**Hand-over note: gantry soldering machine, visit to a module assembler**

The customer solders wires and pins on small boards by hand. He wants a floor-standing gantry soldering robot with one iron and two shuttle tables, on its own cabinet, so that the operator can load one table while the iron works on the other. We expect to sell 300 a year.

**Work.** Each load is six round housings, 54.8 mm across. The board's face is 22 mm above the housing's base. A 2.9 mm peg under each housing, 14 mm off centre, keys it.

**Motion**
- The tip travels 500 mm across, 300 mm front to back and 100 mm vertically, at up to 500 mm/s, and turns through 360 degrees.
- Repeatability is 0.02 mm.
- Each table carries 8 kg and the tool 2 kg.
- The tip presses on a joint with no more than 10 N, and yields at least 4 mm if a board sits high.

**Solder.** Wire is 0.5 to 1.2 mm, from 250 g spools. The tip runs at 380 °C and is cleaned by air, without taking it off.

**Given equipment**
- A 150 W soldering station, 124 x 128 x 304 mm and 3.4 kg, within the operator's sight
- Its iron, with a 22 mm handle
- A hand-held teach pendant
- Shop air through 6 mm tube
- 220 V mains, with at most 350 W for everything

**Place.** Indoors, with flux fume and solder spatter. The space is 1100 mm wide, 950 mm deep and 1600 mm high with the doors shut. Mass is at most 130 kg, because the machine is rolled between lines.

**Safety.** An emergency stop cuts motors and heater, releasing it restarts nothing, and the head must not drop.

**Maker.** An ordinary machine builder with machining, sheet metal, welding, coating, printing and assembly. Outside suppliers do castings, extrusions, mouldings, springs, circuit boards, gears and motion parts.

---

**What has to move, and how hard**

A table with its fixture comes to about 2.1 kg, so the drive moves 10.1 kg with the load. The head, slide and tool come to about 8.6 kg, or 10.6 kg with 2 kg at the tool. These weights are estimates. A load at a table's side edge tips it across its rails with 8 kg x 9.81 x 0.1 m = 7.8 N m.

**A bridge that fits under 1600 mm**

The head could hang under the beam or in front of it. Its top is at 1437 mm. With 120 mm of covered beam and 106 mm of cable chain above it, the machine would reach 1663 mm, which is too high. So the head hangs in front, and the beam must resist twist. It is a 6063 extrusion, 118 x 70 mm, with two closed cells joined by a web. Its two outer walls alone (4 x 70 mm, I = 1.8 million mm⁴) would sag 104 N x 700³ / (48 x 70,000 x 1.8 million) = 0.006 mm.

The columns are milled 6061 plate, 25 mm thick, with a cable way in the outer face. The base plate is 10 mm aluminium. Base plate and columns in steel would add about 30 kg to a machine of some 105 kg, which breaks the 130 kg limit. Dowels square the bridge to the base: a hole and a slot take each column's pair.

**Belts instead of screws**

At 500 mm/s a screw of 10 mm lead turns at 3000 rpm, where a stepper has little torque left. A 20-tooth pulley of 3 mm pitch moves 60 mm a turn and needs 500 rpm. A 1.2 N m motor gives 1.2 / 0.00955 = 125 N at standstill, and about 70 N at full speed. That accelerates a loaded table at 70 / 10.1 = 6.9 m/s² and the loaded head at 6.6 m/s², before friction.

The belt costs resolution. A full step is 60 / 200 = 0.3 mm, so 0.02 mm needs at least sixteen microsteps. With 5 N of friction the rotor lags about 0.3 x 2/π x 5/125 = 0.008 mm, so joints should be approached from one side.

Both tables and the beam use pairs of size 15 rails, 80 mm apart. One rail would take the 7.8 N m as twist in its balls; two turn it into 98 N up and down. The rail seats are milled in one set-up, with a ridge that lines up the first rail. The beam and both table channels share the rail size, blocks, idlers, clamps and sensors.

**Lifting and turning the iron**

The slide, tool and load weigh 4.6 kg, or 45 N. They overhang the single vertical rail by about 4.3 N m, which its two blocks, 44 mm apart, take as roughly 100 N each. The lift motor gives 0.8 / 0.00955 = 83 N, and 50 N at speed. A spring helps with an estimated 1 N at the top and 11 N at the bottom. The power-off brake holds 1.5 / 0.00955 = 157 N.

An iron in line with the turning shaft would need its plug and lead bent out under the shaft's end. I set it 39 mm ahead instead, so the lead rises freely. The controller must then correct X and Y whenever the iron turns.

The shaft is 42CrMo4, 12 mm, with a ground 10 mm journal in two 6000 bearings 56 mm apart, preloaded by a disc spring. A 0.45 N m motor through 16 and 72 teeth gives about 1.9 N m, 1.3 at speed. Taking 3 kg at 50 mm radius, 360 degrees/s in 0.1 s needs 3 x 0.05² x 63 = 0.5 N m.

**A tip that gives, and wire that follows it**

The iron holder floats 5 mm on two size 9 rails against a small spring, whose collar adjusts the force. The needle's linkage clamps to the iron, so the wire stays aimed while the tip yields. The feeder rides beside the head. Its knurled roller sits on the motor shaft, and a sprung roller opens the gap from 0.3 to 1.7 mm. Tube and needle are changed with the wire size.

The air cleaner parks under the beam. It is slid 97 mm forward by hand, and half a turn of the iron brings the tip over its mouth.

**Keeping solder out of rails and electrics**

Each table's saddle reaches under the edges of a fixed cover and rises beside it, so no moving bellows is needed. The channel's lips stand 2 mm above the deck, and its ledges reach under the deck's edges. The beam cover is split by an 11 mm slot for the 8 mm carriage plate.

**Making 300 a year**

- The beam and the two channels earn their extrusion dies: about 210 m and 266 m a year.
- Apart from the feeder's, covers and panels are laser-cut DC01, mostly folded, and painted. Press tools would not pay back.
- Saddles, tables, slide and bearing housing are milled 6061. At this volume a casting would still need its seats milled.
- Fixtures are milled PA6 with six nests each, and change with the work.
- The cabinet is welded 40 x 2 mm tube, with two bearers under the robot's rubber feet.

Rails, motors, belts, bearings, drivers and supply are bought. The interface board is our own design.

**Stop, supply and leads**

The stop drops a latch, which opens two relays in series and cuts drivers, brake, air valve and heater. Only a button sets the latch again. The heater's solid-state relay can fail closed, so a contactor on the switched 24 V rail, whose coil takes 2 W, breaks the station's live wire ahead of it. The leads of the lift, turning and feed motors, the brake, the head's sensors and the iron all run through the chain. The station hangs outside the left column, because the 752 mm base leaves it no room beside it on the 800 mm cabinet, and behind the base it would be hard to see. The pendant hangs on the right.

**Building it and getting back in**

Channels, beam, spindle, tool and feeder are built as units. Columns, electrics and channels go on the base plate first, then the beam with its covers, the head, the chain, the column and head covers, the feeder and the tool. The shell slides on from the front. For service it draws forward with its panel still wired, until the plugs on the board lie open. The four travel motors slide in slots, 8 mm in to pass the belt over the flanges and 2 mm out to tension it. The beam motor is reached through a rear hatch. The iron unplugs at its handle.

**Check against the brief**

Two changes asked for below, a catch for the slide and a screen round the head, have still to be worked out. The model that follows has neither, and it can't be released until it has both.

- **Volume, 300 a year:** met; only the two extrusions need dies.
- **Space:** met without the screen, at about 980 x 860 x 1437 mm, with the feeder at the end of its travel and the leads included; to be checked with the screen on and the tables run out.
- **Mass:** estimated at 105 to 115 kg without the screen; to be weighed with it.
- **Travel 500 x 300 x 100 mm and 360 degrees:** met. With the iron facing front, all twelve nests are in reach, but only because the right fixture sits 50 mm inward. In that position the outer 25 mm of the left table, the outer 67 mm of the right one and the rear 19 mm of both are not reached.
- **500 mm/s:** met by calculation across and front to back. Vertically, to be tested: near the top the load takes 44 of the 50 N.
- **8 kg on a table:** met. At the rear edge it adds 8 x 9.81 x 0.13 / (2 x 0.044) = 116 N to a block that bears some 5 kN. **2 kg at the tool:** held; lifting it at speed is to be tested, with that thin margin.
- **Repeatability 0.02 mm:** to be tested. There are no encoders, and a housing has 0.1 mm of play all round in its nest.
- **Tip yield:** met, 5 mm against 4, if a normal touch uses no more than 1 mm; the model's motion uses 2 and must be cut. **Tip force:** estimated at 5 to 7 N with the given iron; to be tested. Any further tool load must sit on the turning plate, because on the floating holder its weight would press on the joint.
- **Wire 0.5 to 1.2 mm:** met at the rollers, which take 0.4 to 1.6 mm. The listed needle's 1.2 mm bore is too tight for the thickest; a wider one must be added. **250 g spools:** met by the 88 mm pin. **380 °C:** met; the station reaches 500 °C.
- **Loading during work:** missed until the operator is screened from the iron. **The given housings:** doubtful. Their pegs lie 14 mm off centre, the key holes 14.14 mm, and nest and hole leave only 0.1 + 0.05 mm of play. The holes must move.
- **Air cleaning:** the tip comes within 2 mm of the mouth's middle, once the cleaner is slid forward; how clean it gets is to be tested. **Given iron, air and mains:** met, with a 22 mm bore, 6 mm ports and a 220 V inlet.
- **Fume and spatter:** to be tested. The covers shield the rails, but the only seals the parts list names are the guide blocks' wipers.
- **Rolling between lines:** met, once the four feet are wound up by about 20 mm: the castors carry the machine after 11.5 mm, and the rest clears the floor. Each castor must be rated for 130 / 3 = 43 kg.
- **350 W:** not shown, and to be measured. The station takes 150 W and the switched 24 V rail 7 x 24 = 168 W, which is 191 W at the mains if the supply is 88% efficient. Card and fans take 8 of the 9 W left, which leaves too little for sensors and relays, so the motor currents must be set lower.
- **Stop and restart:** to be tested. The latch, relays and contactor are laid out for it. **No drop:** missed if the belt breaks. The brake holds 157 N against 45 N, but only through the belt, and the spring's 1 to 11 N can't carry the slide. It needs a catch; what trips it, how far the slide falls first and where it fits in the head have to be worked out.

Two weak spots remain. The pocketed columns let the bridge sway about 125 x 476³ / (24 x 70,000 x 71,000) = 0.11 mm under full side thrust, so the head must settle before it solders. And the machine has no guard between the operator and the hot iron. It must get its own screen round the head, interlocked with the stop, from under which the tables run out for loading, and its lower edge must not trap a hand when a table runs back in; how far the tables must run out has to be worked out, within the 90 mm of depth and 15 kg that are left.

design.py (build123d, millimetres) builds the pieces and their assembly, and ends with product, the parts list, where each made piece names the folder of its shop programs. Its other words: bodies: what moves as one, the first standing still; joins: how the copies of a body hold; joints: a tree, each at 0 in the pose drawn; stops: copies that meet at the end of a range; loops: pins that close a linkage; couples: gears, screws, belts and cables; springs: their two ends; cables: drawn only; order: each copy with the way it comes from, and how far; show: about six seconds of the product at work; carries: the load of its use; yearly: how many are made in a year; spec: the ratings, loads, sizes and flows of such a product; drives: what moves each axis; tools: tool points with their payload; tolerances: datums, sizes and fits that matter, by piece. Part 1 of 6:

FILE: design.py
"""Gantry soldering robot with one iron and two shuttle tables, on its cabinet."""

from functools import cache
from itertools import product as combine
from math import asin, atan2, cos, degrees, hypot, radians, sin, tan

from build123d import *


UP, DOWN, LEFT, RIGHT, FRONT, BACK = (0, 0, 1), (0, 0, -1), (-1, 0, 0), (1, 0, 0), (0, -1, 0), (0, 1, 0)

# Metric screws: ISO 261 pitches, ISO 273 clearance holes, counterbores for ISO 4762 heads
PITCH = {2: 0.4, 3: 0.5, 4: 0.7, 5: 0.8, 6: 1, 8: 1.25, 10: 1.5, 16: 2}
CLEAR = {2: 2.4, 3: 3.4, 4: 4.5, 5: 5.5, 6: 6.6, 8: 9, 16: 17.5}
COUNTERBORE = {3: 6.5, 4: 8, 5: 9.5, 6: 11}
HEADS = {  # diameter, height, size of the recess
    "ISO4762": {2: (3.8, 2, 1.5), 3: (5.5, 3, 2.5), 4: (7, 4, 3), 5: (8.5, 5, 4), 6: (10, 6, 5), 8: (13, 8, 6)},
    "ISO7380": {3: (5.7, 1.65, 2), 4: (7.6, 2.2, 2.5), 5: (9.5, 2.75, 3)},
    "ISO7045": {3: (5.6, 2.4, 3), 4: (8, 3.1, 4.4)},
    "ISO4017": {6: (10, 4, 0)},
}
CLINCH = {3: (4.2, 6.3, 1.5)}  # self-clinching nuts: hole, diameter, height
WELD_STUD, STUD_HOLE = (10, 1.2, 8), 5.5  # projection weld stud M4: head, its height, thread
LEAD_IN, SHEET_PLAY = 0.5, 0.5
DOWEL_FLOAT, DOWEL_PLAY = 1, 0.04  # the second dowel of a pair lies in a slot: its room toward each end, and across
EDGE_BREAK = 0.2  # cut edges are chamfered, tumbled or brushed by this much and drawn square
SKIN, BRACKET_T, PANEL_T = 1.2, 3, 1  # sheet of covers, brackets and cabinet panels; bends have one thickness as radius

# Cabinet
CABINET_W, CABINET_D, CABINET_H, CABINET_Z = 800, 750, 550, 100
TUBE, TUBE_WALL, TUBE_R = 40, 2, 3
TOP_T, FOOT_PLATE_T, PAN_DEPTH = 1.5, 4, 15
PAN_PLAY = 0.2  # the pans' open-cornered flanges spring by what the welded frame strays
OPENING_W, OPENING_D, OPENING_H = CABINET_W - 2 * TUBE, CABINET_D - 2 * TUBE, CABINET_H - 2 * TUBE
DOOR_GAP, DOOR_SPLIT, DOOR_OPEN = 2.5, 3, 128.4
DOOR_W, DOOR_H = (OPENING_W - DOOR_SPLIT) / 2 - DOOR_GAP, OPENING_H - 2 * DOOR_GAP
HINGE_X, HINGE_Y, HINGE_D, HINGE_HOLE, HINGE_L = 345, 8, 4, 4.3, 540
CATCH_PITCH, CATCH_Y, CATCH_H, PLUG_HOLE, PLUG_H = 64, 23, 12, 6.5, 6
STRIKE_L, STRIKE_LEG, STRIKE_X = 30, 12, 22
DOOR_LIFT, RIVET_NUT = 1, (5, 0.3, 9)  # rivet nut M3: hole, head, length
PULL_X, PULL_W, PULL_H, PULL_CUT = 56, 43, 110, (36, 96)
CASTOR_X, CASTOR_INSET, CASTOR_HOLES, CASTOR_PAD = 238, 43, (70, 45), (100, 70, 6)

# Base
BASE_W, DECK_Z, SKIRT_Z, REAR_Y = 752.4, 800, 680, 489.5
NOSE_Y, KNEE_Z, NOSE_ANGLE, LIP = -8, 714, 20, 18
PANEL_Y, PANEL_W = 4, 746
PANEL_TAB, PANEL_STUD_X, PANEL_STUD_Y = 28, (-340, -110, 110, 340), 56
BUTTON_X, STOP_X, BUTTON_RISE, BUTTON_D, STOP_D = (-292, -83, -33, 17, 52, 87), 300, 39, 19, 22
ROCKER_X, ROCKER_CUT, SOCKET_X, SWITCH_Z = (191, 245), (27, 12), 300, 698
ROCKER_DEPTH, ROCKER_TABS, ROCKER_TAB_L = 14, 12, 6  # 4.8 x 0.8 spade tabs
SOCKET_CUT, SOCKET_PITCH = (19, 11), 25  # DE-9
RUBBER_FOOT_D, RUBBER_FOOT_H, RUBBER_FOOT_X, RUBBER_FOOT_Y = 40, 30, 305, (55, 460)
FOOT_THREAD, FOOT_ACCESS, KEY_ACCESS = 10, 15, 12  # holes through which a key reaches up from inside the cabinet
PLATE_T, PLATE_W, PLATE_FRONT = 10, 749, 26
PLATE_Z = CABINET_Z + CABINET_H + TOP_T + RUBBER_FOOT_H + PLATE_T
PANEL_SCREW_X, PANEL_SCREW_Y = (-250, 0, 250), 52
LUG_L, LUG_LEG, LUG_Y, LUG_NOTCH_X, LUG_NOTCH = 240, 22, 200, 14, (5.5, 12)
LUG_STUD = (5, 3.5, 4, 7, 9, 3)  # shoulder, its length, thread, its length, head, its height
REAR_T, REAR_TAB, DECK_SCREW_X, DECK_SCREW_Y = 1.5, 18, (-337, 0, 337), 481
REAR_SCREW_X = (-335, -120, 120, 335)

# Columns and beam
SPAN, COLUMN_T, COLUMN_D, COLUMN_FRONT, BRIDGE_TOP = 700, 25, 125, 367, 1287
COLUMN_Y, COLUMN_H = COLUMN_FRONT + SKIN + COLUMN_D / 2, BRIDGE_TOP - SKIN - PLATE_Z
COLUMN_SCREW_Z = (820, 1178)
COLUMN_BOLTS, COLUMN_DOWELS, COVER_PLAY = 90, 40, 0.15
COLUMN_DOWEL, COLUMN_DOWEL_OUT, COLUMN_DOWEL_DEPTH = (6, 20), 6, 6.5  # pressed into the column's foot, a slip fit in the base plate
COLUMN_POCKET, COLUMN_POCKET_Z, COLUMN_FLOOR = 94, (35, 340), 6
WAY_Y, WAY_W, WAY_H, WAY_LOW_Z = 449, 24, 50, 765  # cable way in each column
BEAM_H, BEAM_D, BEAM_WALL, BEAM_Y = 118, 70, 4, 409
BEAM_Z = BRIDGE_TOP - SKIN - BEAM_H / 2
BEAM_PORTS, PORT_BOSS = (20, 60), 12  # screw ports behind the rail seats
BEAM_DOWEL, BEAM_DOWELS, BEAM_DOWEL_IN = (4, 30), 62, 10
FRONT_COVER_D, COVER_SLOT, COVER_SCREW_X, COVER_SCREW_Y = 16.5, 11, 340, (375.5, 421)

# Belt axes: x runs along the rails and z = 0 is their seat
X_TRAVEL, Y_TRAVEL, Z_TRAVEL, R_TRAVEL, OVERRUN = 500, 300, 100, 360, 2
RAIL_GAUGE, TROUGH_W, TROUGH_D, WEB_T, LEDGE_T = 80, 60, 17, 6, 7
RAIL_PITCH, BLOCK_H, BLOCK_HOLES = 40, 16, (20, 25)  # MGN15C
RAIL_W, PAD_EDGE, PAD_STOCK, PAD_RELIEF = 15, 49, 1.5, 0.5  # the seats are extruded as raised pads, then milled
X_RAIL_L, Y_RAIL_L, Z_RAIL_L = 640, 400, 200
NEMA23_HOLES, NEMA23_PILOT, NEMA17_HOLES, NEMA17_PILOT = 47.14, 38.1, 31, 22
TENSION, SLACKEN = 2, 8  # a motor slides out to tighten its belt, and in until the belt passes over the flanges
NUT_BAR, HATCH, HATCH_WINDOW, HATCH_X, HATCH_SCREWS = (58, 9, 4), (82, 92), (74, 64), 305, 80
ROTOR_L, ROTOR_INSET, MOTOR_FLANGE = 20, 6, 5
PULLEY_TEETH, BELT_PITCH, PULLEY_D, FLANGE_D, BELT_W, BELT_T = 20, 3, 18.3, 25, 15, 1.25  # 3GT
PULLEY_Z, PULLEY_L = 11, 18  # from the motor's face
BELT_Z, BELT_OUT = PULLEY_Z + (PULLEY_L - BELT_W) / 2, PULLEY_D / 2 + BELT_T
X_MOTOR_AT, Y_MOTOR_AT, X_BELT_SPAN, Y_BELT_SPAN, Z_BELT_SPAN = -310, -184, 621, 375, 213
IDLER_BEARING, IDLER_SEAT, IDLER_SPACER, IDLER_FOOT = (5, 13, 4), 15, (5.1, 7.5, 4), (10, 5)  # two 695 bearings
CLAMP_L, CLAMP_H, ANCHOR_T, CLAMP_T, CLAMP_PITCH, CLAMP_DROP, ANCHOR_PITCH = 30, 27, 10, 4, 22, 5, 9
CLAMP_HEEL, CLAMP_GRIP, CLAMP_GROOVE, CLAMP_GROOVES = 9, 1.1, (2, 1.2), 9
Y_CLAMP_AT = Y_MOTOR_AT + Y_BELT_SPAN / 2  # on the saddle: it travels midway between pulley and idler, and clears both while a bumper gives
CARRIER_T, BUMPER_D, BUMPER_L, BUMPER_Z = 8, 10, 15, 21
SENSOR_PITCH, SENSOR_OFFSET, SENSOR_LEAD, FLAG_L, FLAG_H, FLAG_PITCH, FLAG_SCREW = 19, -21, 32, 18, 24, 10, -13
LEAD_HOLE, GLAND_HOLE, GLAND_X = 9, 16.3, -215

# Y modules
Y_OFFSET, Y_MID, Y_SEAT_Z, SADDLE_Y = 196, 267, 787, 244
CHANNEL_L, CHANNEL_W, CHANNEL_FOOT, CHANNEL_LIP = 444, 130, 70, (4, 15)  # the lips stand 2 above the deck
GUTTER_W, GUTTER_T, GUTTER_PLAY = 144, 3, 0.2  # ledges that reach under the deck's edges
STAND_AT, STAND_T, STAND_PITCH = (-130, 120), 12, 44
STAND_H = Y_SEAT_Z - TROUGH_D - WEB_T - PLATE_Z
Y_END_W, Y_END_T, Y_END_H = 120, 12, 33.8
Y_COVER_W, Y_COVER_END, Y_COVER_SIDE, Y_FRONT_SCREWS, Y_TOP_SCREWS = 142, 20, 9.5, 92, 110
SADDLE_L, SADDLE_W, SADDLE_H, RISER_L, RISER_T, Y_BLOCKS = 86, 172, 25, 60, 13, 44
TABLE, TABLE_T, TABLE_SHIFT, TABLE_SCREWS, TABLE_PINS = 200, 8, 30, 44, 188
TABLE_DOWEL, TABLE_DOWEL_DEPTH = (5, 10), 4.5
GRID_PITCH, GRID_COUNT = (25, 20), (8, 10)
TABLE_Z = Y_SEAT_Z + BLOCK_H + SADDLE_H + TABLE_T
FIXTURE, FIXTURE_X, NEST_D, NEST_DEPTH, NEST_PITCH, NEST_SLOT = (160, 222, 19), (-196, 146), 55, 10, (80, 76), (44, 5, 2)
WORK_H = 22.2
NEST_LEAD_IN, NEST_RECESS, NEST_KEY_AT, NEST_KEY_D = 1, (44, 1), (-10, 10), 3
FIXTURE_SCREWS, FIXTURE_PIN_Y, FIXTURE_PIN = 75, (-50, 100), (5, 14)

# Head: the origin lies under the rear face of its back plate
HEAD_X, HEAD_Y, HEAD_Z = -130, 355, 1141
HEAD_W, HEAD_D, HEAD_H, HEAD_R, HEAD_LAP, HEAD_RETURN = 118, 140, 296, 7, 2, 30
HOOD_D, HOOD_Z, VENT, VENT_Y, VENT_Z = 83, 183, (47, 5), 36, (214, 230, 246)
HOOD_NOTCH = (50, 259)
SIDE_SCREW_Z, TOP_SCREW_Z, GROMMET_AT, GROMMET_D = (32, 113, 166), 248, (-52, 280), 20
TIE_X, TIE_Z = 78, 229
BACK_T, BACK_H, FLOOR_T, FLOOR_SCREWS = 10, 291, 6, 66
X_BLOCKS, BAR_PITCH, BAR_T, BAR_SCREWS, HEAD_SCREW_SUNK = 72, 139, 13, 90, 6.5
BAR_D = BEAM_Y - BLOCK_H - CARRIER_T - HEAD_Y
X_END_T = SPAN / 2 - (X_TRAVEL + HEAD_W) / 2 - OVERRUN - BUMPER_L
X_END_H = BEAM_Y - COLUMN_FRONT - SKIN
SHAFT_X, SHAFT_Y, SHAFT_D = -21, -88, 12
Z_RAISE, SLIDE_Z, Z_RAIL_AT, Z_MOTOR_Z = 40, 83, 116, 244
SLIDE_W, SLIDE_T, SLIDE_H, Z_BLOCKS, Z_CLAMP_AT = 54, 13, 88, 44, 57
SLIDE_BACK = -SHAFT_Y - BACK_T - BLOCK_H
SLIDE_FACE = SLIDE_BACK - SLIDE_T
Z_MOTOR_X = SHAFT_X + SLIDE_W / 2 + ANCHOR_T + BELT_OUT
Z_STOP_Z, Z_STOP_T, Z_STOP_D, Z_STOP_SCREWS = SLIDE_Z + SLIDE_H + Z_RAISE + OVERRUN + BUMPER_L, 10, 50, 26
Z_SPRING_Y, Z_SPRING_OUT, Z_SPRING_D, Z_SPRING_WIRE, POST_D, POST_Z = -55, 17, 13, 1, 6, 16
BACK_WINDOW, BACK_WINDOW_AT = (36, 18), (-26, 247)

# R unit: the origin lies on the shaft, under the housing
R_BEARING, R_SPACER, HOUSING_H, HOUSING_FRONT, HOUSING_EAR = (10, 26, 8), 48, 68, 20, 11  # 6000
R_STACK, R_NIP = 2 * R_BEARING[2] + R_SPACER, 0.3  # the outer rings stand proud of their seat, so that the cap clamps them
R_SCREWS, HOUSING_SCREW_Z = 42, (10, 58)
CAP, CAP_T, CAP_HOLES, RING_BORE, INNER_SPACER = 40, 3, 29, 22, (10.2, 15, 10.4)
DISC_SPRING, DISC_FREE, DISC_FITTED = (10.2, 20, 0.5), 1.15, 0.6  # DIN 2093 C 20 takes up the bearings' play and undersize, and then presses the inner rings together with about 200 N
R_LENGTH_BAND = 0.05  # plus or minus, on both spacers and the journal: they set the disc spring's room
R_SHOULDER = R_STACK + INNER_SPACER[2] + DISC_FITTED
R_TEETH, R_PULLEY_D, R_HUB_D, R_PULLEY_L, R_HUB_L = (16, 72), (9.7, 45.3), (13, 25), 10, 7  # 2GT: on the motor, on the shaft
R_BELT_W, R_BELT_T, R_MOTOR_AT, MOUNT_X, R_SENSOR_Y = 9, 0.65, (52.5, -7), (-20, 75), -38  # the motor's place suits a belt of 200
R_FLAG_Z, R_FLAG_D, R_FLAG_REACH = R_SHOULDER + R_PULLEY_L + R_HUB_L, 20, 29
R_END_D, R_END_Z, R_FLAT, R_FLAT_Z = 8, 101, 3.2, 85
INDEX_D, INDEX_HUB, INDEX_FLAT, INDEX_TURN = 44, (21, 6), 11, 45
R_MID = 90  # the iron then looks toward the feeder, so that lead and tube wind half a turn each way
Z_SPRING_L = Z_STOP_Z + Z_STOP_T / 2 - SLIDE_Z - POST_Z - POST_D

# Tool: the origin is the shaft's lower end
TOOL_Z, FLOAT = 1053, 5
TOOL_CLAMP_X, TOOL_CLAMP_Y, TOOL_CLAMP_H, SLIT = (-16, 17), (-12, 16), 38, 1.5
PINCH_X, PINCH_Z, TOOL_SCREW_X, TOOL_SCREW_Z = 11.5, (20, 32), -10.5, (8, 30)
KEY_PIN, KEY_PIN_Z, KEYWAY_FLOOR = (5, 12), 12, 3.5  # clocks the tool on its shaft and sets its height
TOOL_W, TOOL_PLATE_T, TOOL_PLATE_Z = 100, 6, (-44, 6)
MINI_GAUGE, MINI_RAIL_L, MINI_PITCH, MINI_H, MINI_HOLES = 71, 50, 20, 10, (10, 15)  # MGN9C
HOLDER_T, HOLDER_H, HOLDER_D, HOLDER_NECK, HOLDER_SCREW_Z, HOLDER_ANGLES = 10, 30, 34, 24, -18, (-45, 0, 45)
HOLDER_BACK, HOLDER_MID = TOOL_CLAMP_Y[1] - MINI_H, -FLOAT - HOLDER_H / 2
IRON_Y, IRON_D, TIP_Z, HANDLE_TOP, HANDLE_PLUG_L = -39, 22, -143, 16, 13
TIP_SPRING_X, TIP_SPRING_Y, TIP_SPRING_L, TIP_SPRING_D, TIP_SPRING_WIRE, GUIDE_SCREW_L = -24, 1, 12, 6, 0.5, 35
COLLAR_H, COLLAR_FRONT = 8, 15
SPRING_BLOCK_W, SPRING_FOOT, SPRING_SCREW_X, SPRING_SCREW_Z = 11, (9, 5), -34, (20, 33)
RING_D, RING_T, RING_HUB, RING_EAR = 50, 8, (32, 7), (12, 42)
ROD_D, ROD_L, ROD_OUT, ROD_TOP = 5, 87, 33, -12
SWIVEL_D, SWIVEL_L, SWIVEL_Z, LINK_T = 9, 18, -91, 3
NEEDLE_ANGLE, NEEDLE_GAP, NEEDLE_GRIP, NEEDLE_L = 35, 4, 42, 75

# Feeder: the origin lies under the middle of its rear face
FEEDER_AT, FEEDER_W, FEEDER_D, FEEDER_H = (119, -60, 80), 70, 26, 83
FEEDER_WALL, FEEDER_END, FEEDER_SCREWS = 5, 8, 48
WIRE_X, WIRE_Y, ROLLER_Z, ROLLER_D, ROLLER_L, WINDOW = 3, -16.5, 29, 16.7, 10, (35, 17)
SOLDER_D, NIP, NIP_RANGE = 0.8, 0.7, (0.3, 1.7)  # the gap between the rollers takes wire from 0.4 to 1.6
ROLLER_HUB, ROLLER_Y = (9, 5), -9
DRIVE_X, PRESS_X = WIRE_X - (ROLLER_D + NIP) / 2, WIRE_X + (ROLLER_D + NIP) / 2
PRESS_BLOCK_X, PRESS_BLOCK_W, PRESS_POST, PRESS_GROOVE = (7, 27.4), 16, 6.8, 2
PRESS_TRAVEL = [round(gap - NIP, 1) for gap in NIP_RANGE]
ROLLER_BORE, ROLLER_SCREW_Z, PIN_D, WIRE_BORE = 5, 12, 4, 2
KNOB_D, KNOB_L, KNOB_NECK, KNOB_Y = 14, 10, (6, 10), -19
KNOB_THREAD, KNOB_PILOT, KNOB_TURNS = 5.7, (3.6, 5.5), (-2, 6)  # M6
PINCH_SPRING_D, PINCH_SPRING_WIRE, PINCH_SPRING_L, PINCH_POCKET = 5.5, 0.7, 7.5, 6.5
WIRE_SWITCH_X, WIRE_SWITCH_Z, WIRE_SWITCH_PITCH, FEEDER_LEAD_X = -4.8, 62, 6.5, -20
INLET_D, INLET_H = 16, 13
INLET_STEM, INLET_THREAD = 11, 9  # M6
ARCH_Y, SPOOL_Z, ARCH_WINDOW, ARCH_SCREWS = 17, 167, (35, 92, 137), 58
SLOT_Z, SLOT_X, SLOT_W = (96.5, 121.5, 146.5), (-48, 48), 3.5
FEEDER_BRACKET_Z, FEEDER_ARM_Z, FEEDER_ARM_X, FEEDER_BRACKET_W = (67, 178), (86, 156), 54, 14
SPOOL_D, SPOOL_W, SPOOL_PIN_D, SPOOL_PIN_L, SPOOL_RING = 58, 41, 12, 88, (10, 2.5, 42)

# Drag chain
LINK_PITCH, LINK_H, LINK_W, LINK_BEND, LINK_PLAY = 28, 20, 38, 36, 3
CHAIN_X, CHAIN_Y, LOWER_LINKS, UPPER_LINKS, RESTING_LINKS = -190, 460, 11, 8, 7
CHAIN_WINDOW, CHAIN_WINDOW_AT, CHAIN_FOOT_SCREW, CHAIN_HEAD_SCREW, CHAIN_SCREWS = (30, 26), -28, -57, 22, 20
CHAIN_BRACKET_X, CHAIN_BRACKET_H = (-56, -20), 26

# Station, pendant and tip cleaner
STATION_AT, STATION = (-484, 372, 872), (124, 128, 304)
STATION_BRACKET_Z, STATION_SCREW_Y, STATION_SCREW_Z, STATION_SLOT_Y = (1055, 1160), (420, 475), (1064, 1151), 386
STATION_HOLES, STATION_SOCKET, IRON_PLUG_L = 80, (34, 158), 36
HOOK_Z, HOOK_W, HOOK_REACH, HOOK_LEGS, HOOK_SCREW_Z = 1141, 12, 32, (42, 18), (24, 35)
PENDANT_T, PENDANT_H, PENDANT_W, PENDANT_EYE, PENDANT_LEAD = 32, 206, (128, 100), 8, 20
CLEANER_Y, CLEANER, CLEANER_WALL, LID_T, LID_MOUTH, HOSE_Z = 372, (48, 104, 73), 4, 4, (28, 46, 33), 12
CLEANER_FLOOR, LID_SPIGOT, WELL_R, MAGNET, MAGNET_PITCH = 21, 3, (9, 19), (16, 4.5), 78
DECK_PIN, DECK_PINS, CLEANER_GROOVE, CLEANER_TRAVEL = (4, 5), 34, (4.5, 6), 97

# Electrics on the base plate and the rear panel
SUPPLY_AT, SUPPLY_HOLES = (-290, 235), (50, 150)
SUPPLY_THREAD, SUPPLY_WASHER = 3.5, (4.1, 7, 1.2)  # over its washer a screw enters the supply by 2.8; the maker allows 3
DRIVER_X, DRIVER_Y, DRIVER_PITCH = 292, (160, 200, 240, 280, 320, 360), 88
BOARD_AT, BOARD, BOARD_HOLES, STANDOFF_H = (0, 235), (150, 120, 1.6), (140, 110), 8
CARD_AT, CARD_HOLES = (0, 385), (140, 90)
DUCT_X, DUCT_Y, DUCT_L, DUCT_PITCH = 118, 284.5, 280, 240
VALVE_AT, VALVE_PITCH, RELAY_AT, RELAY_PITCH = (0, 110), 26, (-262, 405), 48
CONTACTOR_AT, CONTACTOR_PITCH = (-175, 417), 60
EARTH_AT, COVER_BOND_AT, BOND_AT, TAG_T, TOOTHED_T = (-335, 470), (-248, 464), (-160, 470), 0.8, 0.5
BOND_STUD_Y, SHELL_STUD_X, REAR_STUD_AT = 540, -290, (-260, 765)
FAN_X, REAR_Z, FAN_HOLES, MAINS_IN_X, MAINS_OUT_X, MAINS_PITCH = (-60, 300), 735, 50, -305, -215, 40
MAINS_IN_CUT, MAINS_OUT_CUT, REGULATOR_X, REGULATOR_PITCH, AIR_HOLE_X, AIR_HOLE_D = (28, 48), (32, 25), 190, 30, (118, 60), 16
BOARD_PLUGS = {
    **{f"driver {k + 1}": (66, -43 + 17.2 * k) for k in range(6)},
    **{name: (-66, -42 + 12.5 * k) for k, name in enumerate(("home Y1", "home Y2", "home X", "home Z", "home R", "brake"))},
    "supply": (-64, 38), "contactor": (-60, 52), "heater": (-48, 52), "fan 1": (-36, 52), "card": (8, 52), "fan 2": (52, 52),
    "buttons": (-40, -52), "valve": (0, -52), "rockers": (22, -52), "stop": (46, -52),
}


# ---------------------------------------------------------------- features

def pair(pitch, mid=0):
    return mid - pitch / 2, mid + pitch / 2


def row(pitch, count, mid=0):
    return [mid + pitch * (k - (count - 1) / 2) for k in range(count)]


def grid(*values):
    """Every point that the given coordinates, or lists of them, combine to."""
    return list(combine(*(v if isinstance(v, (list, tuple)) else [v] for v in values)))


def seats(way, points):
    return [Location(Plane(point, z_dir=way)) for point in points]


def within(frames, places):
    return [frame * place for frame in frames for place in places]


def at(frame, *point):
    return tuple((frame * Pos(*point)).position)


def toward(frame, way=UP):
    return [round(v, 10) + 0 for v in Vector(at(frame, *way)) - frame.position]


def outline(corners):
    """A face through corners (x, y) or (x, y, radius)."""
    with BuildSketch() as face:
        Polygon(*(c[:2] for c in corners), align=None)
        for x, y, radius in (c for c in corners if len(c) == 3 and c[2]):
            fillet(face.vertices().sort_by_distance((x, y, 0))[0], radius)
    return face.sketch


def oblong(xs, ys, radius=0):
    return [(xs[0], ys[0], radius), (xs[1], ys[0], radius), (xs[1], ys[1], radius), (xs[0], ys[1], radius)]


def prism(plane, corners, height, mode=Mode.ADD):
    extrude(plane * outline(corners), height, dir=plane.z_dir, mode=mode)


def slab(xs, ys, zs, radius=0, mode=Mode.ADD):
    prism(Plane.XY.offset(min(zs)), oblong(sorted(xs), sorted(ys), radius), abs(zs[1] - zs[0]), mode)


def boss(way, points, d, length, mode=Mode.ADD):
    with Locations(*seats(way, points)):
        Cylinder(d / 2, length, align=(Align.CENTER, Align.CENTER, Align.MIN), mode=mode)


def hexagon(across, z, height, mode=Mode.ADD):
    with BuildSketch(Plane.XY.offset(z)) as face:
        RegularPolygon(across / 2, 6, major_radius=False)
    extrude(face.sketch, height, mode=mode)


def turned(corners, mode=Mode.ADD):
    """A body of revolution about z, from corners (radius, z)."""
    revolve(Plane.XZ * outline(corners), Axis.Z, mode=mode)


def drill(way, points, d, depth, pointed=False):
    """Holes into the face that looks toward way."""
    with Locations(*seats(way, points)):
        Cylinder(d / 2, depth, align=(Align.CENTER, Align.CENTER, Align.MAX), mode=Mode.SUBTRACT)
        if pointed:
            with Locations((0, 0, -depth)):
                Cone(0, d / 2, d / 2 / tan(radians(70)), align=(Align.CENTER, Align.CENTER, Align.MAX), mode=Mode.SUBTRACT)


def tap(way, points, m, depth):
    """Blind threads, drilled three pitches deeper."""
    drill(way, points, m - PITCH[m], depth + 3 * PITCH[m], pointed=True)
    drill(way, points, m, depth)


def counterbore(way, points, m, through, depth):
    drill(way, points, CLEAR[m], through)
    drill(way, points, COUNTERBORE[m], depth)


def lead_in(way, points, d, size=LEAD_IN):
    with Locations(*seats(way, points)):
        Cone(d / 2, d / 2 + size, size, align=(Align.CENTER, Align.CENTER, Align.MAX), mode=Mode.SUBTRACT)


def dowel_hole(way, points, d, depth):
    """Blind reamed holes."""
    drill(way, points, d - 0.2, depth + 1, pointed=True)
    drill(way, points, d, depth)
    lead_in(way, points, d)


def dowel_slot(way, points, d, depth, along):
    """Milled slots with a lead-in, which hold a dowel across and leave it free along."""
    width = d + DOWEL_PLAY
    for point in points:
        with BuildSketch(Plane(point, x_dir=along, z_dir=-Vector(way))) as face:
            SlotCenterToCenter(2 * DOWEL_FLOAT, width)
        extrude(face.sketch, depth, mode=Mode.SUBTRACT)
        with BuildSketch(Plane(point, x_dir=along, z_dir=-Vector(way))) as mouth:
            SlotCenterToCenter(2 * DOWEL_FLOAT, width + 2 * LEAD_IN)
        extrude(mouth.sketch, LEAD_IN, taper=45, mode=Mode.SUBTRACT)


def slots(plane, points, length, width, depth, angle=0):
    with BuildSketch(plane) as face:
        with Locations(*points):
            SlotOverall(length, width, rotation=angle)
    extrude(face.sketch, depth, dir=plane.z_dir, mode=Mode.SUBTRACT)


def window(plane, centre, size, depth, radius=1):
    prism(plane, oblong(pair(size[0], centre[0]), pair(size[1], centre[1]), radius), depth, Mode.SUBTRACT)


def fold(plane, a, b, angle, t, radius=None):
    """Bends the sheet that lies on plane, to the right of the edge a to b. Gives the next wall's plane: x along the edge, y away from it."""
    a, b, normal = plane.from_local_coords(a), plane.from_local_coords(b), plane.z_dir
    lift = normal * (t + (radius or t) if angle > 0 else -(radius or t))
    hinge = (b - a).normalized() * (1 if angle > 0 else -1)
    revolve(Face(Wire.make_polygon([a, b, b + normal * t, a + normal * t])), Axis(a + lift, hinge), abs(angle))
    spin = Axis((0, 0, 0), hinge)
    return Plane(a + lift - lift.rotate(spin, abs(angle)), x_dir=b - a, z_dir=normal.rotate(spin, abs(angle)))


def flange(plane, a, b, angle, t, height):
    """A square flange, height measured over its outside."""
    wall = fold(plane, a, b, angle, t)
    prism(wall, oblong((0, hypot(b[0] - a[0], b[1] - a[1])), (0, height - 2 * t)), t)
    return wall


def pan(width, length, t, heights):
    """A sheet on z = 0 with its edges bent up: left, rear, right, front."""
    (x0, x1), (y0, y1) = pair(width - 4 * t), pair(length - 4 * t)
    corners = [(x0, y0), (x0, y1), (x1, y1), (x1, y0)]
    slab((x0, x1), (y0, y1), (0, t))
    for a, b, height in zip(corners, corners[1:] + corners[:1], heights):
        flange(Plane.XY, a, b, 90, t, height)


def beside_modules(half):
    """The three stretches of a panel's upper edge that the Y modules leave free."""
    inner, outer = pair(GUTTER_W + 4, Y_OFFSET)
    return (-half, -outer), (-inner, inner), (outer, half)


def square_tube(plane, length):
    with BuildSketch(plane) as face:
        RectangleRounded(TUBE, TUBE, TUBE_R)
        RectangleRounded(TUBE - 2 * TUBE_WALL, TUBE - 2 * TUBE_WALL, TUBE_R - TUBE_WALL, mode=Mode.SUBTRACT)
    extrude(face.sketch, length / 2, both=True)


def rail_holes(length, pitch=RAIL_PITCH):
    return row(pitch, -(-length // pitch))


def block_holes(spread, z):
    return [p for x, y in grid(pair(spread), pair(RAIL_GAUGE)) for p in grid(pair(BLOCK_HOLES[0], x), pair(BLOCK_HOLES[1], y), z)]


def motor_slots(plane, centre, depth, angle=0):
    """The NEMA 23 face, drawn out to fit and tension the belt; the idler lies at that angle."""
    x, y, _ = Vector(centre) + Vector((SLACKEN - TENSION) / 2, 0).rotate(Axis.Z, angle)
    slots(plane, [(x, y)], NEMA23_PILOT + 0.4 + TENSION + SLACKEN, NEMA23_PILOT + 0.4, depth, angle)
    slots(plane, grid(pair(NEMA23_HOLES, x), pair(NEMA23_HOLES, y)), CLEAR[4] + TENSION + SLACKEN, CLEAR[4], depth, angle)


def rail_pad():
    """The corners of an extruded pad, from the outside in."""
    return [(PAD_EDGE, -PAD_RELIEF), (PAD_EDGE, PAD_STOCK, 0.5), (TROUGH_W / 2, PAD_STOCK, 0.5)]


def datum_ridge(length):
    return pair(length), ((RAIL_W - RAIL_GAUGE) / 2, -TROUGH_W / 2)


def rail_seats(length, ridge):
    """Both pads are milled in one set-up; the ridge that is left standing lines up the first rail."""
    seat = outline(oblong(pair(length), pair(2 * PAD_EDGE))) - outline(oblong(*datum_ridge(ridge)))
    extrude(seat, PAD_STOCK, dir=UP, mode=Mode.SUBTRACT)


def axis_holes(rail, motor_at, belt_span, travel, end_at):
    """What the beam and the channels share: holes for rails, end blocks, motor, idler and home sensor."""
    drill(UP, grid(rail_holes(rail), pair(RAIL_GAUGE), 0), 3, LEDGE_T)
    drill(UP, grid(pair(2 * end_at), pair(RAIL_GAUGE), 0), 4, LEDGE_T)
    motor_slots(Plane.XY.offset(-TROUGH_D - WEB_T), (motor_at, 0), WEB_T)
    drill(UP, [(motor_at + belt_span, 0, -TROUGH_D)], 5, WEB_T)
    drill(UP, grid(pair(SENSOR_PITCH, travel / 2), SENSOR_OFFSET, -TROUGH_D), 3, WEB_T)
    drill(UP, [(travel / 2 + SENSOR_LEAD, SENSOR_OFFSET, -TROUGH_D)], LEAD_HOLE, WEB_T)


def carrier_holes(spread, clamp_at=0):
    """What the carriage and the saddles share: holes for blocks, belt anchor and flag."""
    counterbore(UP, block_holes(spread, CARRIER_T) + grid(pair(ANCHOR_PITCH, clamp_at), BELT_OUT + ANCHOR_T / 2, CARRIER_T), 3, CARRIER_T, 3.5)
    drill(UP, grid(pair(FLAG_PITCH), FLAG_SCREW, CARRIER_T), 3, CARRIER_T)


# ---------------------------------------------------------------- where the units stand

CORNERS = grid(pair(CABINET_W - TUBE), pair(CABINET_D - TUBE, CABINET_D / 2))
RAIL_Z = pair(CABINET_H - TUBE, CABINET_Z + CABINET_H / 2)
CABINET_MID = CABINET_Z + CABINET_H / 2
CASTORS = [Pos(p) for p in grid(pair(2 * CASTOR_X), (CASTOR_INSET, CABINET_D - CASTOR_INSET), CABINET_Z - CASTOR_PAD[2])]
PANEL = Pos(0, PANEL_Y, KNEE_Z) * Rot(90 - NOSE_ANGLE, 0, 0)
SWITCHES = Pos(0, PANEL_Y, SWITCH_Z) * Rot(90, 0, 0)
REAR = Pos(0, REAR_Y + REAR_T, REAR_Z) * Rot(-90, 0, 0)
Y_AXES = [Location(Plane((x, Y_MID, Y_SEAT_Z), x_dir=BACK, z_dir=UP)) for x in pair(2 * Y_OFFSET)]
X_AXIS = Location(Plane((0, BEAM_Y, BEAM_Z), x_dir=LEFT, z_dir=FRONT))
SADDLES = [axis * Pos(SADDLE_Y - Y_MID, 0, BLOCK_H) for axis in Y_AXES]
CARRIAGE = X_AXIS * Pos(-HEAD_X, 0, BLOCK_H)
CARRIERS = [*SADDLES, CARRIAGE]
FIXTURES = [Pos(x, SADDLE_Y, TABLE_Z) for x in FIXTURE_X]
Y_ENDS = within(Y_AXES, [Pos(x, 0, 0) for x in pair(CHANNEL_L - Y_END_T)])
X_ENDS = [X_AXIS * Rot(0, 0, turn) * Pos((X_END_T - SPAN) / 2, 0, 0) for turn in (0, 180)]
HEAD = Pos(HEAD_X, HEAD_Y, HEAD_Z)
SLIDE = HEAD * Pos(SHAFT_X, SHAFT_Y, SLIDE_Z)
SPINDLE = SLIDE * Pos(0, 0, -R_NIP)
TOOL = Pos(HEAD_X + SHAFT_X, HEAD_Y + SHAFT_Y, TOOL_Z)
IRON = TOOL * Pos(0, IRON_Y, 0)
RING = IRON * Pos(0, 0, -FLOAT - HOLDER_H - RING_HUB[1] - RING_T)
FEEDER = HEAD * Pos(FEEDER_AT)
ROLLERS = [FEEDER * Pos(x, ROLLER_Y, ROLLER_Z) * Rot(90, 0, 0) for x in (DRIVE_X, PRESS_X)]
SPOOL = FEEDER * Pos(0, ARCH_Y, SPOOL_Z) * Rot(90, 0, 0)
KNOB = FEEDER * Pos(FEEDER_W / 2, KNOB_Y, ROLLER_Z) * Rot(0, 90, 0)
PINCH_SPRING = KNOB * Pos(0, 0, -KNOB_THREAD - PINCH_SPRING_L)
UPRIGHT = Location(Plane((0, 0, 0), x_dir=UP, z_dir=FRONT))
Z_RAIL = HEAD * Pos(SHAFT_X, -BACK_T, Z_RAIL_AT) * UPRIGHT
MINI_RAILS = [TOOL * Pos(x, TOOL_CLAMP_Y[1], sum(TOOL_PLATE_Z) / 2) * UPRIGHT for x in pair(MINI_GAUGE)]

# The four belt drives, in the order Y1, Y2, X, Z: on the motor's face, x toward the idler
DRIVES = [*(axis * Pos(Y_MOTOR_AT, 0, -TROUGH_D - WEB_T) for axis in Y_AXES), X_AXIS * Pos(X_MOTOR_AT, 0, -TROUGH_D - WEB_T),
          HEAD * Pos(Z_MOTOR_X, 0, Z_MOTOR_Z) * UPRIGHT * Rot(0, 0, 180)]
MOTORS = [drive * Rot(0, 0, turn) for drive, turn in zip(DRIVES, (-90, -90, 0, -90))]
IDLERS = [drive * Pos(span, 0, PULLEY_Z) for drive, span in zip(DRIVES, (Y_BELT_SPAN, Y_BELT_SPAN, X_BELT_SPAN, Z_BELT_SPAN))]
CLAMPS = [*within(SADDLES, [Pos(Y_CLAMP_AT, 0, 0)]), CARRIAGE, HEAD * Pos(Z_MOTOR_X, SHAFT_Y + SLIDE_FACE, SLIDE_Z + Z_CLAMP_AT) * UPRIGHT]
SMALL_MOTORS = [SLIDE * Pos(*R_MOTOR_AT, HOUSING_H) * Rot(0, 0, 90), FEEDER * Pos(DRIVE_X, 0, ROLLER_Z) * Rot(90, 0, 180)]
R_PULLEYS = [SPINDLE * Pos(*centre, R_SHOULDER) for centre in (R_MOTOR_AT, (0, 0))]
INDEX = SPINDLE * Pos(*R_MOTOR_AT, R_FLAG_Z) * Rot(0, 0, INDEX_TURN)
BLOCKS = [*within(SADDLES, [Pos(p) for p in grid(pair(Y_BLOCKS), pair(RAIL_GAUGE), -BLOCK_H)]),
          *(CARRIAGE * Pos(p) for p in grid(pair(X_BLOCKS), pair(RAIL_GAUGE), -BLOCK_H)),
          *(SLIDE * Pos(0, SLIDE_BACK + BLOCK_H, z) * UPRIGHT for z in pair(Z_BLOCKS, SLIDE_H / 2))]
Z_SENSOR_AT = (SHAFT_X - (SLIDE_W + SKIN) / 2, -BACK_T, SLIDE_Z + Z_CLAMP_AT + Z_RAISE)
SENSORS = [*(axis * Pos(Y_TRAVEL / 2, SENSOR_OFFSET, -TROUGH_D) for axis in Y_AXES), X_AXIS * Pos(X_TRAVEL / 2, SENSOR_OFFSET, -TROUGH_D),
           HEAD * Pos(Z_SENSOR_AT) * UPRIGHT, *(SPINDLE * Pos(x, R_SENSOR_Y, R_FLAG_Z + SKIN / 2) * Rot(-90, 0, 0) for x in (0, R_MOTOR_AT[0]))]
BUMPERS = [*within(Y_AXES, [Rot(0, 0, turn) * Pos(Y_END_T - CHANNEL_L / 2, 0, BUMPER_Z) * Rot(0, 90, 0) for turn in (0, 180)]),
           *(end * Pos(X_END_T / 2, 0, BUMPER_Z) * Rot(0, 90, 0) for end in X_ENDS),
           HEAD * Pos(SHAFT_X, Z_SPRING_Y, FLOOR_T), HEAD * Pos(SHAFT_X, SHAFT_Y + SLIDE_FACE + SLIDE_T / 2, Z_STOP_Z) * Rot(180, 0, 0)]
SPRING_POSTS = [HEAD * Pos(SHAFT_X + SLIDE_W / 2, Z_SPRING_Y, z) * Rot(0, 90, 0) for z in (SLIDE_Z + POST_Z, Z_STOP_Z + Z_STOP_T / 2)]
Z_SPRING = HEAD * Pos(SHAFT_X + SLIDE_W / 2 + Z_SPRING_OUT, Z_SPRING_Y, SLIDE_Z + POST_Z + POST_D / 2)
SPRING_GUIDE = TOOL * Pos(TIP_SPRING_X, TIP_SPRING_Y, -FLOAT)
TIP_SPRING = SPRING_GUIDE * Pos(0, 0, COLLAR_H)
NEEDLE = IRON * Pos(0, 0, TIP_Z) * Rot(90 - NEEDLE_ANGLE, 0, 0) * Pos(0, 0, NEEDLE_GAP)
SWIVELS = [IRON * Pos(0, -ROD_OUT, SWIVEL_Z) * Rot(0, 90, 0), NEEDLE * Pos(0, 0, NEEDLE_GRIP) * Rot(0, 90, 0)]
LINK_RUN = SWIVELS[1].position - SWIVELS[0].position
GUIDE_LINK = Pos(SWIVELS[0].position) * Rot(degrees(atan2(LINK_RUN.Y, -LINK_RUN.Z)), 0, 0) * Rot(0, 90, 0) * Pos(0, 0, -SWIVEL_L / 2 - LINK_T)

# Each link stands on its first pin; the last place is the chain's moving end
LINK_ANGLES = [0] * LOWER_LINKS + list(range(LINK_BEND, 180, LINK_BEND)) + [180] * (UPPER_LINKS + 1)
LINKS = [Pos(CHAIN_X + LINK_PITCH * sum(cos(radians(a)) for a in LINK_ANGLES[:k]), CHAIN_Y,
             BRIDGE_TOP + LINK_H / 2 + LINK_PITCH * sum(sin(radians(a)) for a in LINK_ANGLES[:k])) * Rot(0, -angle, 0)
         for k, angle in enumerate(LINK_ANGLES)]
CHAIN_TOP = LINKS[-1].position.Z + LINK_H / 2 - HEAD_Z
CHAIN_END_X = LINKS[-1].position.X - CHAIN_HEAD_SCREW - HEAD_X

# Hole patterns that two pieces, or a piece and its screws, share
CASTOR_BOLTS = grid(pair(CASTOR_HOLES[0]), pair(CASTOR_HOLES[1]), 0)
CASTOR_TIPS = [(x, 0, -TUBE / 2) for mid in pair(2 * CASTOR_X) for x in pair(CASTOR_HOLES[0], mid)]
MAGNET_HOLES = grid(0, pair(MAGNET_PITCH, CLEANER[1] / 2), MAGNET[1])
FEET = grid(pair(2 * RUBBER_FOOT_X), RUBBER_FOOT_Y, 0)
STAND_HOLES = [p for x, y in grid(pair(2 * Y_OFFSET), STAND_AT) for p in grid(pair(STAND_PITCH, x), Y_MID + y, 0)]
COLUMN_HOLES = grid(pair(SPAN + COLUMN_T), pair(COLUMN_BOLTS, COLUMN_Y), 0)
COLUMN_PINS = grid(pair(SPAN + COLUMN_T), pair(COLUMN_DOWELS, COLUMN_Y), 0)
COLUMN_PIN_HOLES, COLUMN_PIN_SLOTS = COLUMN_PINS[::2], COLUMN_PINS[1::2]
TABLE_DOWEL_HOLE, TABLE_DOWEL_SLOT = grid(pair(SADDLE_W - RISER_T), -TABLE_SHIFT, -TABLE_T)
LUG_HOLES = grid(pair(BASE_W - 2 * (SKIN + LUG_NOTCH_X)), LUG_Y + LUG_L / 2 - LUG_NOTCH[1] + LUG_STUD[0], 0)
SUPPLY_SCREWS = grid(pair(SUPPLY_HOLES[0], SUPPLY_AT[0]), pair(SUPPLY_HOLES[1], SUPPLY_AT[1]), 0)
DRIVER_SCREWS = grid(pair(DRIVER_PITCH, DRIVER_X), DRIVER_Y, 0)
STANDOFFS = grid(pair(BOARD_HOLES[0], BOARD_AT[0]), pair(BOARD_HOLES[1], BOARD_AT[1]), 0) + grid(pair(CARD_HOLES[0], CARD_AT[0]), pair(CARD_HOLES[1], CARD_AT[1]), 0)
DUCT_SCREWS = grid(pair(2 * DUCT_X), pair(DUCT_PITCH, DUCT_Y), 0)
VALVE_SCREWS = grid(pair(VALVE_PITCH, VALVE_AT[0]), VALVE_AT[1], 0)
RELAY_SCREWS = grid(RELAY_AT[0], pair(RELAY_PITCH, RELAY_AT[1]), 0) + grid(pair(CONTACTOR_PITCH, CONTACTOR_AT[0]), CONTACTOR_AT[1], 0)
BAR_Z = pair(BAR_PITCH, BEAM_Z - HEAD_Z)
BEAM_PINS = grid(pair(BEAM_DOWELS), -BEAM_PORTS[0])
CHAIN_BRACKET_HOLES = grid(pair(CHAIN_SCREWS, sum(CHAIN_BRACKET_X) / 2), 0, CHAIN_TOP + CHAIN_BRACKET_H - 9)
SLIDE_HOLES = [p for z in pair(Z_BLOCKS, SLIDE_H / 2) for p in grid(pair(BLOCK_HOLES[1]), SLIDE_FACE, pair(BLOCK_HOLES[0], z))]
HOLDER_HOLES = [p for x in pair(MINI_GAUGE) for p in grid(pair(MINI_HOLES[1], x), HOLDER_BACK - HOLDER_T, pair(MINI_HOLES[0], HOLDER_MID))]
FEED_MOTOR_HOLES = grid(pair(NEMA17_HOLES, DRIVE_X), -FEEDER_WALL, pair(NEMA17_HOLES, ROLLER_Z))


# ---------------------------------------------------------------- cabinet

def make_post():
    with BuildPart() as post:
        square_tube(Plane.XY, CABINET_H - FOOT_PLATE_T)
    return post.part


def make_side_rail():
    with BuildPart() as rail:
        square_tube(Plane.YZ, OPENING_D)
        drill(DOWN, [(0, 0, -TUBE / 2)], HINGE_HOLE, TUBE_WALL)  # weld vent
    return rail.part


def make_rear_rail():
    with BuildPart() as rail:
        square_tube(Plane.YZ, OPENING_W)
        drill(DOWN, CASTOR_TIPS, CLEAR[8], TUBE_WALL)  # weld vents that also clear the castor bolts
    return rail.part


def make_sill():
    with BuildPart() as rail:
        square_tube(Plane.YZ, OPENING_W)
        drill(UP, grid(pair(2 * HINGE_X), HINGE_Y - TUBE / 2, TUBE / 2), HINGE_HOLE, TUBE_WALL)
        drill(DOWN, grid(pair(2 * HINGE_X), HINGE_Y - TUBE / 2, -TUBE / 2), PLUG_HOLE, TUBE_WALL)
        drill(DOWN, CASTOR_TIPS, CLEAR[8], TUBE_WALL)  # clear the castor bolts
    return rail.part


def make_lintel():
    with BuildPart() as rail:
        square_tube(Plane.YZ, OPENING_W)
        drill(DOWN, grid(pair(2 * HINGE_X), HINGE_Y - TUBE / 2, -TUBE / 2), HINGE_HOLE, TUBE_WALL)
        drill(DOWN, grid(pair(CATCH_PITCH), CATCH_Y - TUBE / 2, -TUBE / 2), RIVET_NUT[0], TUBE_WALL)
    return rail.part


def make_bearer():
    """Lies under the top and carries two of the robot's feet, which are bolted through its upper wall"""
    feet = [y - CABINET_D / 2 for y in RUBBER_FOOT_Y]
    with BuildPart() as rail:
        square_tube(Plane.YZ, OPENING_D)
        drill(UP, grid(feet, 0, TUBE / 2), CLEAR[8], TUBE_WALL)
        drill(DOWN, grid(feet, 0, -TUBE / 2), FOOT_ACCESS, TUBE_WALL)
        drill(DOWN, [(y - CABINET_D / 2, -RUBBER_FOOT_X - x, -TUBE / 2) for x, y, _ in SUPPLY_SCREWS[:2]], KEY_ACCESS, TUBE)
    return rail.part


def make_foot_plate():
    with BuildPart() as plate:
        with BuildSketch():
            RectangleRounded(TUBE, TUBE, TUBE_R)
            Circle(CLEAR[16] / 2, mode=Mode.SUBTRACT)
        extrude(amount=FOOT_PLATE_T)
    return plate.part


def make_castor_pad():
    with BuildPart() as pad:
        with BuildSketch():
            RectangleRounded(*CASTOR_PAD[:2], 4)
        extrude(amount=CASTOR_PAD[2])
        drill(DOWN, CASTOR_BOLTS, 6, CASTOR_PAD[2])
    return pad.part


def make_cabinet_top():
    with BuildPart() as top:
        with BuildSketch():
            RectangleRounded(CABINET_W, CABINET_D, TUBE_R)
        extrude(amount=TOP_T)
        for points, d in ((FEET, CLEAR[8]), (SUPPLY_SCREWS + grid(PANEL_SCREW_X, PANEL_SCREW_Y, 0), KEY_ACCESS)):  # under the robot
            drill(DOWN, [(x, y - CABINET_D / 2, 0) for x, y, _ in points], d, TOP_T)
    return top.part


def make_floor_pan():
    with BuildPart() as panel:
        pan(OPENING_W - PAN_PLAY, OPENING_D - PAN_PLAY, PANEL_T, [PAN_DEPTH] * 4)
    return panel.part


def make_side_pan():
    with BuildPart() as panel:
        pan(OPENING_H - PAN_PLAY, OPENING_D - PAN_PLAY, PANEL_T, [PAN_DEPTH] * 4)
    return panel.part


def make_rear_pan():
    with BuildPart() as panel:
        pan(OPENING_W - PAN_PLAY, OPENING_H - PAN_PLAY, PANEL_T, [PAN_DEPTH] * 4)
    return panel.part


def door_body(side):
    """A pan, hinged at that side."""
    pan(DOOR_W, DOOR_H, SKIN, [PAN_DEPTH] * 4)
    drill(BACK, [(side * (HINGE_X - (DOOR_W + DOOR_SPLIT) / 2), DOOR_H / 2, HINGE_Y)], HINGE_HOLE, DOOR_H)


def make_left_door():
    with BuildPart() as door:
        door_body(-1)
    return door.part


def make_right_door():
    with BuildPart() as door:
        door_body(1)
        window(Plane.XY, (PULL_X - (DOOR_W + DOOR_SPLIT) / 2, 0), PULL_CUT, SKIN)
    return door.part


def make_door_strike():
    """An angle under the door's upper flange that gives the magnetic catch a face to hold"""
    with BuildPart() as strike:
        slab(pair(STRIKE_L), (2 * SKIN, STRIKE_LEG), (0, SKIN))
        flange(Plane.XY, (STRIKE_L / 2, 2 * SKIN), (-STRIKE_L / 2, 2 * SKIN), 90, SKIN, STRIKE_LEG)
    return strike.part


def make_hinge_rod():
    with BuildPart() as rod:
        with BuildSketch():
            Circle(HINGE_D / 2)
        extrude(amount=HINGE_L)
    return rod.part

# ---------------------------------------------------------------- base

def make_base_plate():
    with BuildPart() as plate:
        slab(pair(PLATE_W), (PLATE_FRONT, REAR_Y), (-PLATE_T, 0), 2)
        drill(UP, DRIVER_SCREWS + STANDOFFS + VALVE_SCREWS, 3, PLATE_T)
        drill(UP, grid(PANEL_SCREW_X, PANEL_SCREW_Y, 0) + LUG_HOLES + DUCT_SCREWS + RELAY_SCREWS + [(*point, 0) for point in (EARTH_AT, COVER_BOND_AT, BOND_AT)], 4, PLATE_T)
        drill(UP, FEET, 8, PLATE_T)
        drill(UP, SUPPLY_SCREWS, CLEAR[4], PLATE_T)
        drill(UP, STAND_HOLES, CLEAR[5], PLATE_T)
        drill(UP, COLUMN_HOLES, CLEAR[8], PLATE_T)
        dowel_hole(UP, COLUMN_PIN_HOLES, COLUMN_DOWEL[0], COLUMN_DOWEL_DEPTH)  # a hole and a slot take each column's two dowels
        dowel_slot(UP, COLUMN_PIN_SLOTS, COLUMN_DOWEL[0], COLUMN_DOWEL_DEPTH, BACK)
        tap(BACK, grid(REAR_SCREW_X, REAR_Y, -PLATE_T / 2), 4, 10)
    return plate.part


def make_base_shell():
    """Deck, both cheeks and the mitred lip round the front panel, from one blank; it draws off to the front, under the tables."""
    bend, lean, gap = 2 * SKIN, radians(NOSE_ANGLE), 0.7
    half, knee, height, lip = BASE_W / 2 - bend, DECK_Z - KNEE_Z, DECK_Z - SKIRT_Z, LIP - bend
    brow = NOSE_Y + knee * tan(lean)
    setback = bend * tan(radians(90 - NOSE_ANGLE) / 2)
    cheek_end, notch, rear = COLUMN_FRONT - 0.5, SPAN / 2 - 0.5, REAR_Y + REAR_T
    deck = Plane.XY.offset(-SKIN)
    right = [(half, brow + setback), (half, cheek_end), (notch, cheek_end), (notch, rear)]
    with BuildPart() as shell:
        prism(deck, right + [(-x, y) for x, y in reversed(right)], SKIN)
        top_lip = fold(deck, (half - gap, brow + setback), (gap - half, brow + setback), NOSE_ANGLE - 90, SKIN)
        width, drop = 2 * (half - gap), LIP - setback
        prism(top_lip, [(0, 0), (width, 0), (width - lip, drop), (lip, drop)], SKIN)
        for side in (-1, 1):
            cheek = fold(deck, *[(side * half, brow + setback), (side * half, cheek_end)][::-side], -90, SKIN)
            corners = [(cheek_end, bend), (brow + setback, bend), (NOSE_Y + bend, knee + bend * tan(lean / 2)), (NOSE_Y + bend, height), (cheek_end, height)]
            corners = [cheek.to_local_coords(Vector(side * (BASE_W / 2 - SKIN), y, -z)) for y, z in corners]
            prism(cheek, [(c.X, c.Y) for c in corners], SKIN)
            for a, b, mitre in ((corners[1], corners[2], drop), (corners[2], corners[3], 0)):
                step = (b - a).normalized() * gap
                a, b = a + step, b - step * bool(mitre)
                wall, length = fold(cheek, *[a, b][::-side], -90, SKIN), (b - a).length
                first, last = [mitre, 0][::-side]
                prism(wall, [(0, 0), (length, 0), (length - last, lip), (first, lip)], SKIN)
        for x in pair(2 * Y_OFFSET):  # openings under the Y covers
            slab(pair(CHANNEL_W + 3, x), (Y_MID - CHANNEL_L / 2 - SHEET_PLAY, rear + 5), (-SKIN, 0), 1, Mode.SUBTRACT)
        drill(UP, grid(DECK_SCREW_X, DECK_SCREW_Y, 0), CLEAR[3], SKIN)
    return shell.part


def make_shell_lug():
    """Slides on the base plate until the notch in its rear end is under the head of a stud"""
    width, depth = LUG_NOTCH
    (x0, x1), end, flare = pair(width, LUG_NOTCH_X), LUG_L / 2, 2
    notch = [(x0 - flare, end, 0), (x0, end - 2 * flare, 0), (x0, end - depth, 2), (x1, end - depth, 2), (x1, end - 2 * flare, 0), (x1 + flare, end, 0)]
    with BuildPart() as lug:
        slab((2 * BRACKET_T, LUG_LEG), pair(LUG_L), (0, BRACKET_T))
        flange(Plane.XY, (2 * BRACKET_T, -end), (2 * BRACKET_T, end), 90, BRACKET_T, LUG_LEG)
        for side in (-1, 1):
            prism(Plane.XY, [(x, side * y, r) for x, y, r in notch], BRACKET_T, Mode.SUBTRACT)
    return lug.part


def make_front_panel():
    """The origin is the middle of the knee; three tabs hang it from the deck, and its foot is screwed under the base plate."""
    half, setback = PANEL_W / 2, 2 * SKIN * tan(radians(NOSE_ANGLE / 2))
    bottom = PLATE_Z - PLATE_T - SKIN - KNEE_Z
    face, slope = Plane.XZ.offset(-SKIN), Rot(90 - NOSE_ANGLE, 0, 0)
    short, long, foot_room, top = 22, 54, 95, DECK_Z - SKIN - WELD_STUD[1] - KNEE_Z
    edge = top / cos(radians(NOSE_ANGLE)) - setback - 2 * SKIN * tan(radians(90 - NOSE_ANGLE) / 2)
    with BuildPart() as panel:
        prism(face, oblong((-half, half), (bottom + 2 * SKIN, -setback)), SKIN)
        upper = fold(face, (-half, -setback), (half, -setback), -NOSE_ANGLE, SKIN)
        prism(upper, oblong((0, PANEL_W), (0, edge - 2)), SKIN)
        for x0, x1 in beside_modules(half):
            prism(upper, oblong((half + x0, half + x1), (edge - 2, edge)), SKIN)
            prism(fold(upper, (half + x0, edge), (half + x1, edge), NOSE_ANGLE - 90, SKIN), oblong((0, x1 - x0), (0, PANEL_TAB)), SKIN)
        drill(UP, grid(PANEL_STUD_X, PANEL_STUD_Y - PANEL_Y, top), STUD_HOLE, SKIN)
        under = fold(face, (half, bottom + 2 * SKIN), (-half, bottom + 2 * SKIN), -90, SKIN)
        prism(under, oblong((0, PANEL_W), (0, short)), SKIN)
        prism(under, oblong((foot_room, PANEL_W - foot_room), (0, long), 2), SKIN)
        drill(toward(slope), [at(slope, x, BUTTON_RISE, SKIN) for x in BUTTON_X], BUTTON_D + 0.2, 3 * SKIN)
        drill(toward(slope), [at(slope, STOP_X, BUTTON_RISE, SKIN)], STOP_D + 0.3, 3 * SKIN)  # IEC 60947-5-1 panel hole
        for x in ROCKER_X:
            window(face, (x, SWITCH_Z - KNEE_Z), ROCKER_CUT, SKIN)
        window(face, (SOCKET_X, SWITCH_Z - KNEE_Z), SOCKET_CUT, SKIN)
        drill(FRONT, grid(pair(SOCKET_PITCH, SOCKET_X), 0, SWITCH_Z - KNEE_Z), 3.2, SKIN)
        drill(DOWN, grid(PANEL_SCREW_X, PANEL_SCREW_Y - PANEL_Y, bottom), CLEAR[4], SKIN)
    return panel.part


def make_rear_panel():
    """The origin lies on the inner face, level with the fans"""
    half, face = SPAN / 2 - 0.5, Plane.XZ.offset(-REAR_T)
    top, bottom = DECK_Z - SKIN - REAR_Z, PLATE_Z - PLATE_T - REAR_Z
    edge = top - 2 * REAR_T
    with BuildPart() as panel:
        prism(face, oblong((-half, half), (bottom, edge - 2)), REAR_T)
        for x0, x1 in beside_modules(half):
            prism(face, oblong((x0, x1), (edge - 2, edge)), REAR_T)
            flange(face, (x0, edge), (x1, edge), 90, REAR_T, REAR_TAB)
        drill(UP, grid(DECK_SCREW_X, DECK_SCREW_Y - REAR_Y, top), CLINCH[3][0], REAR_T)
        for x in FAN_X:
            slots(face, grid(x, row(7, 5)), 46, 4, REAR_T)
            slots(face, grid(x, pair(42)), 32, 4, REAR_T)
            drill(FRONT, grid(pair(FAN_HOLES, x), 0, pair(FAN_HOLES)), CLEAR[4], REAR_T)
        for x, size in ((MAINS_IN_X, MAINS_IN_CUT), (MAINS_OUT_X, MAINS_OUT_CUT)):  # IEC 60320 C14 and C13
            window(face, (x, 0), size, REAR_T)
            drill(FRONT, grid(pair(MAINS_PITCH, x), 0, 0), CLEAR[3], REAR_T)
        drill(FRONT, grid(REAR_SCREW_X, 0, bottom + PLATE_T / 2) + grid(pair(REGULATOR_PITCH, REGULATOR_X), 0, 0), CLEAR[4], REAR_T)
        drill(FRONT, grid(AIR_HOLE_X, 0, 0), AIR_HOLE_D, REAR_T)
    return panel.part
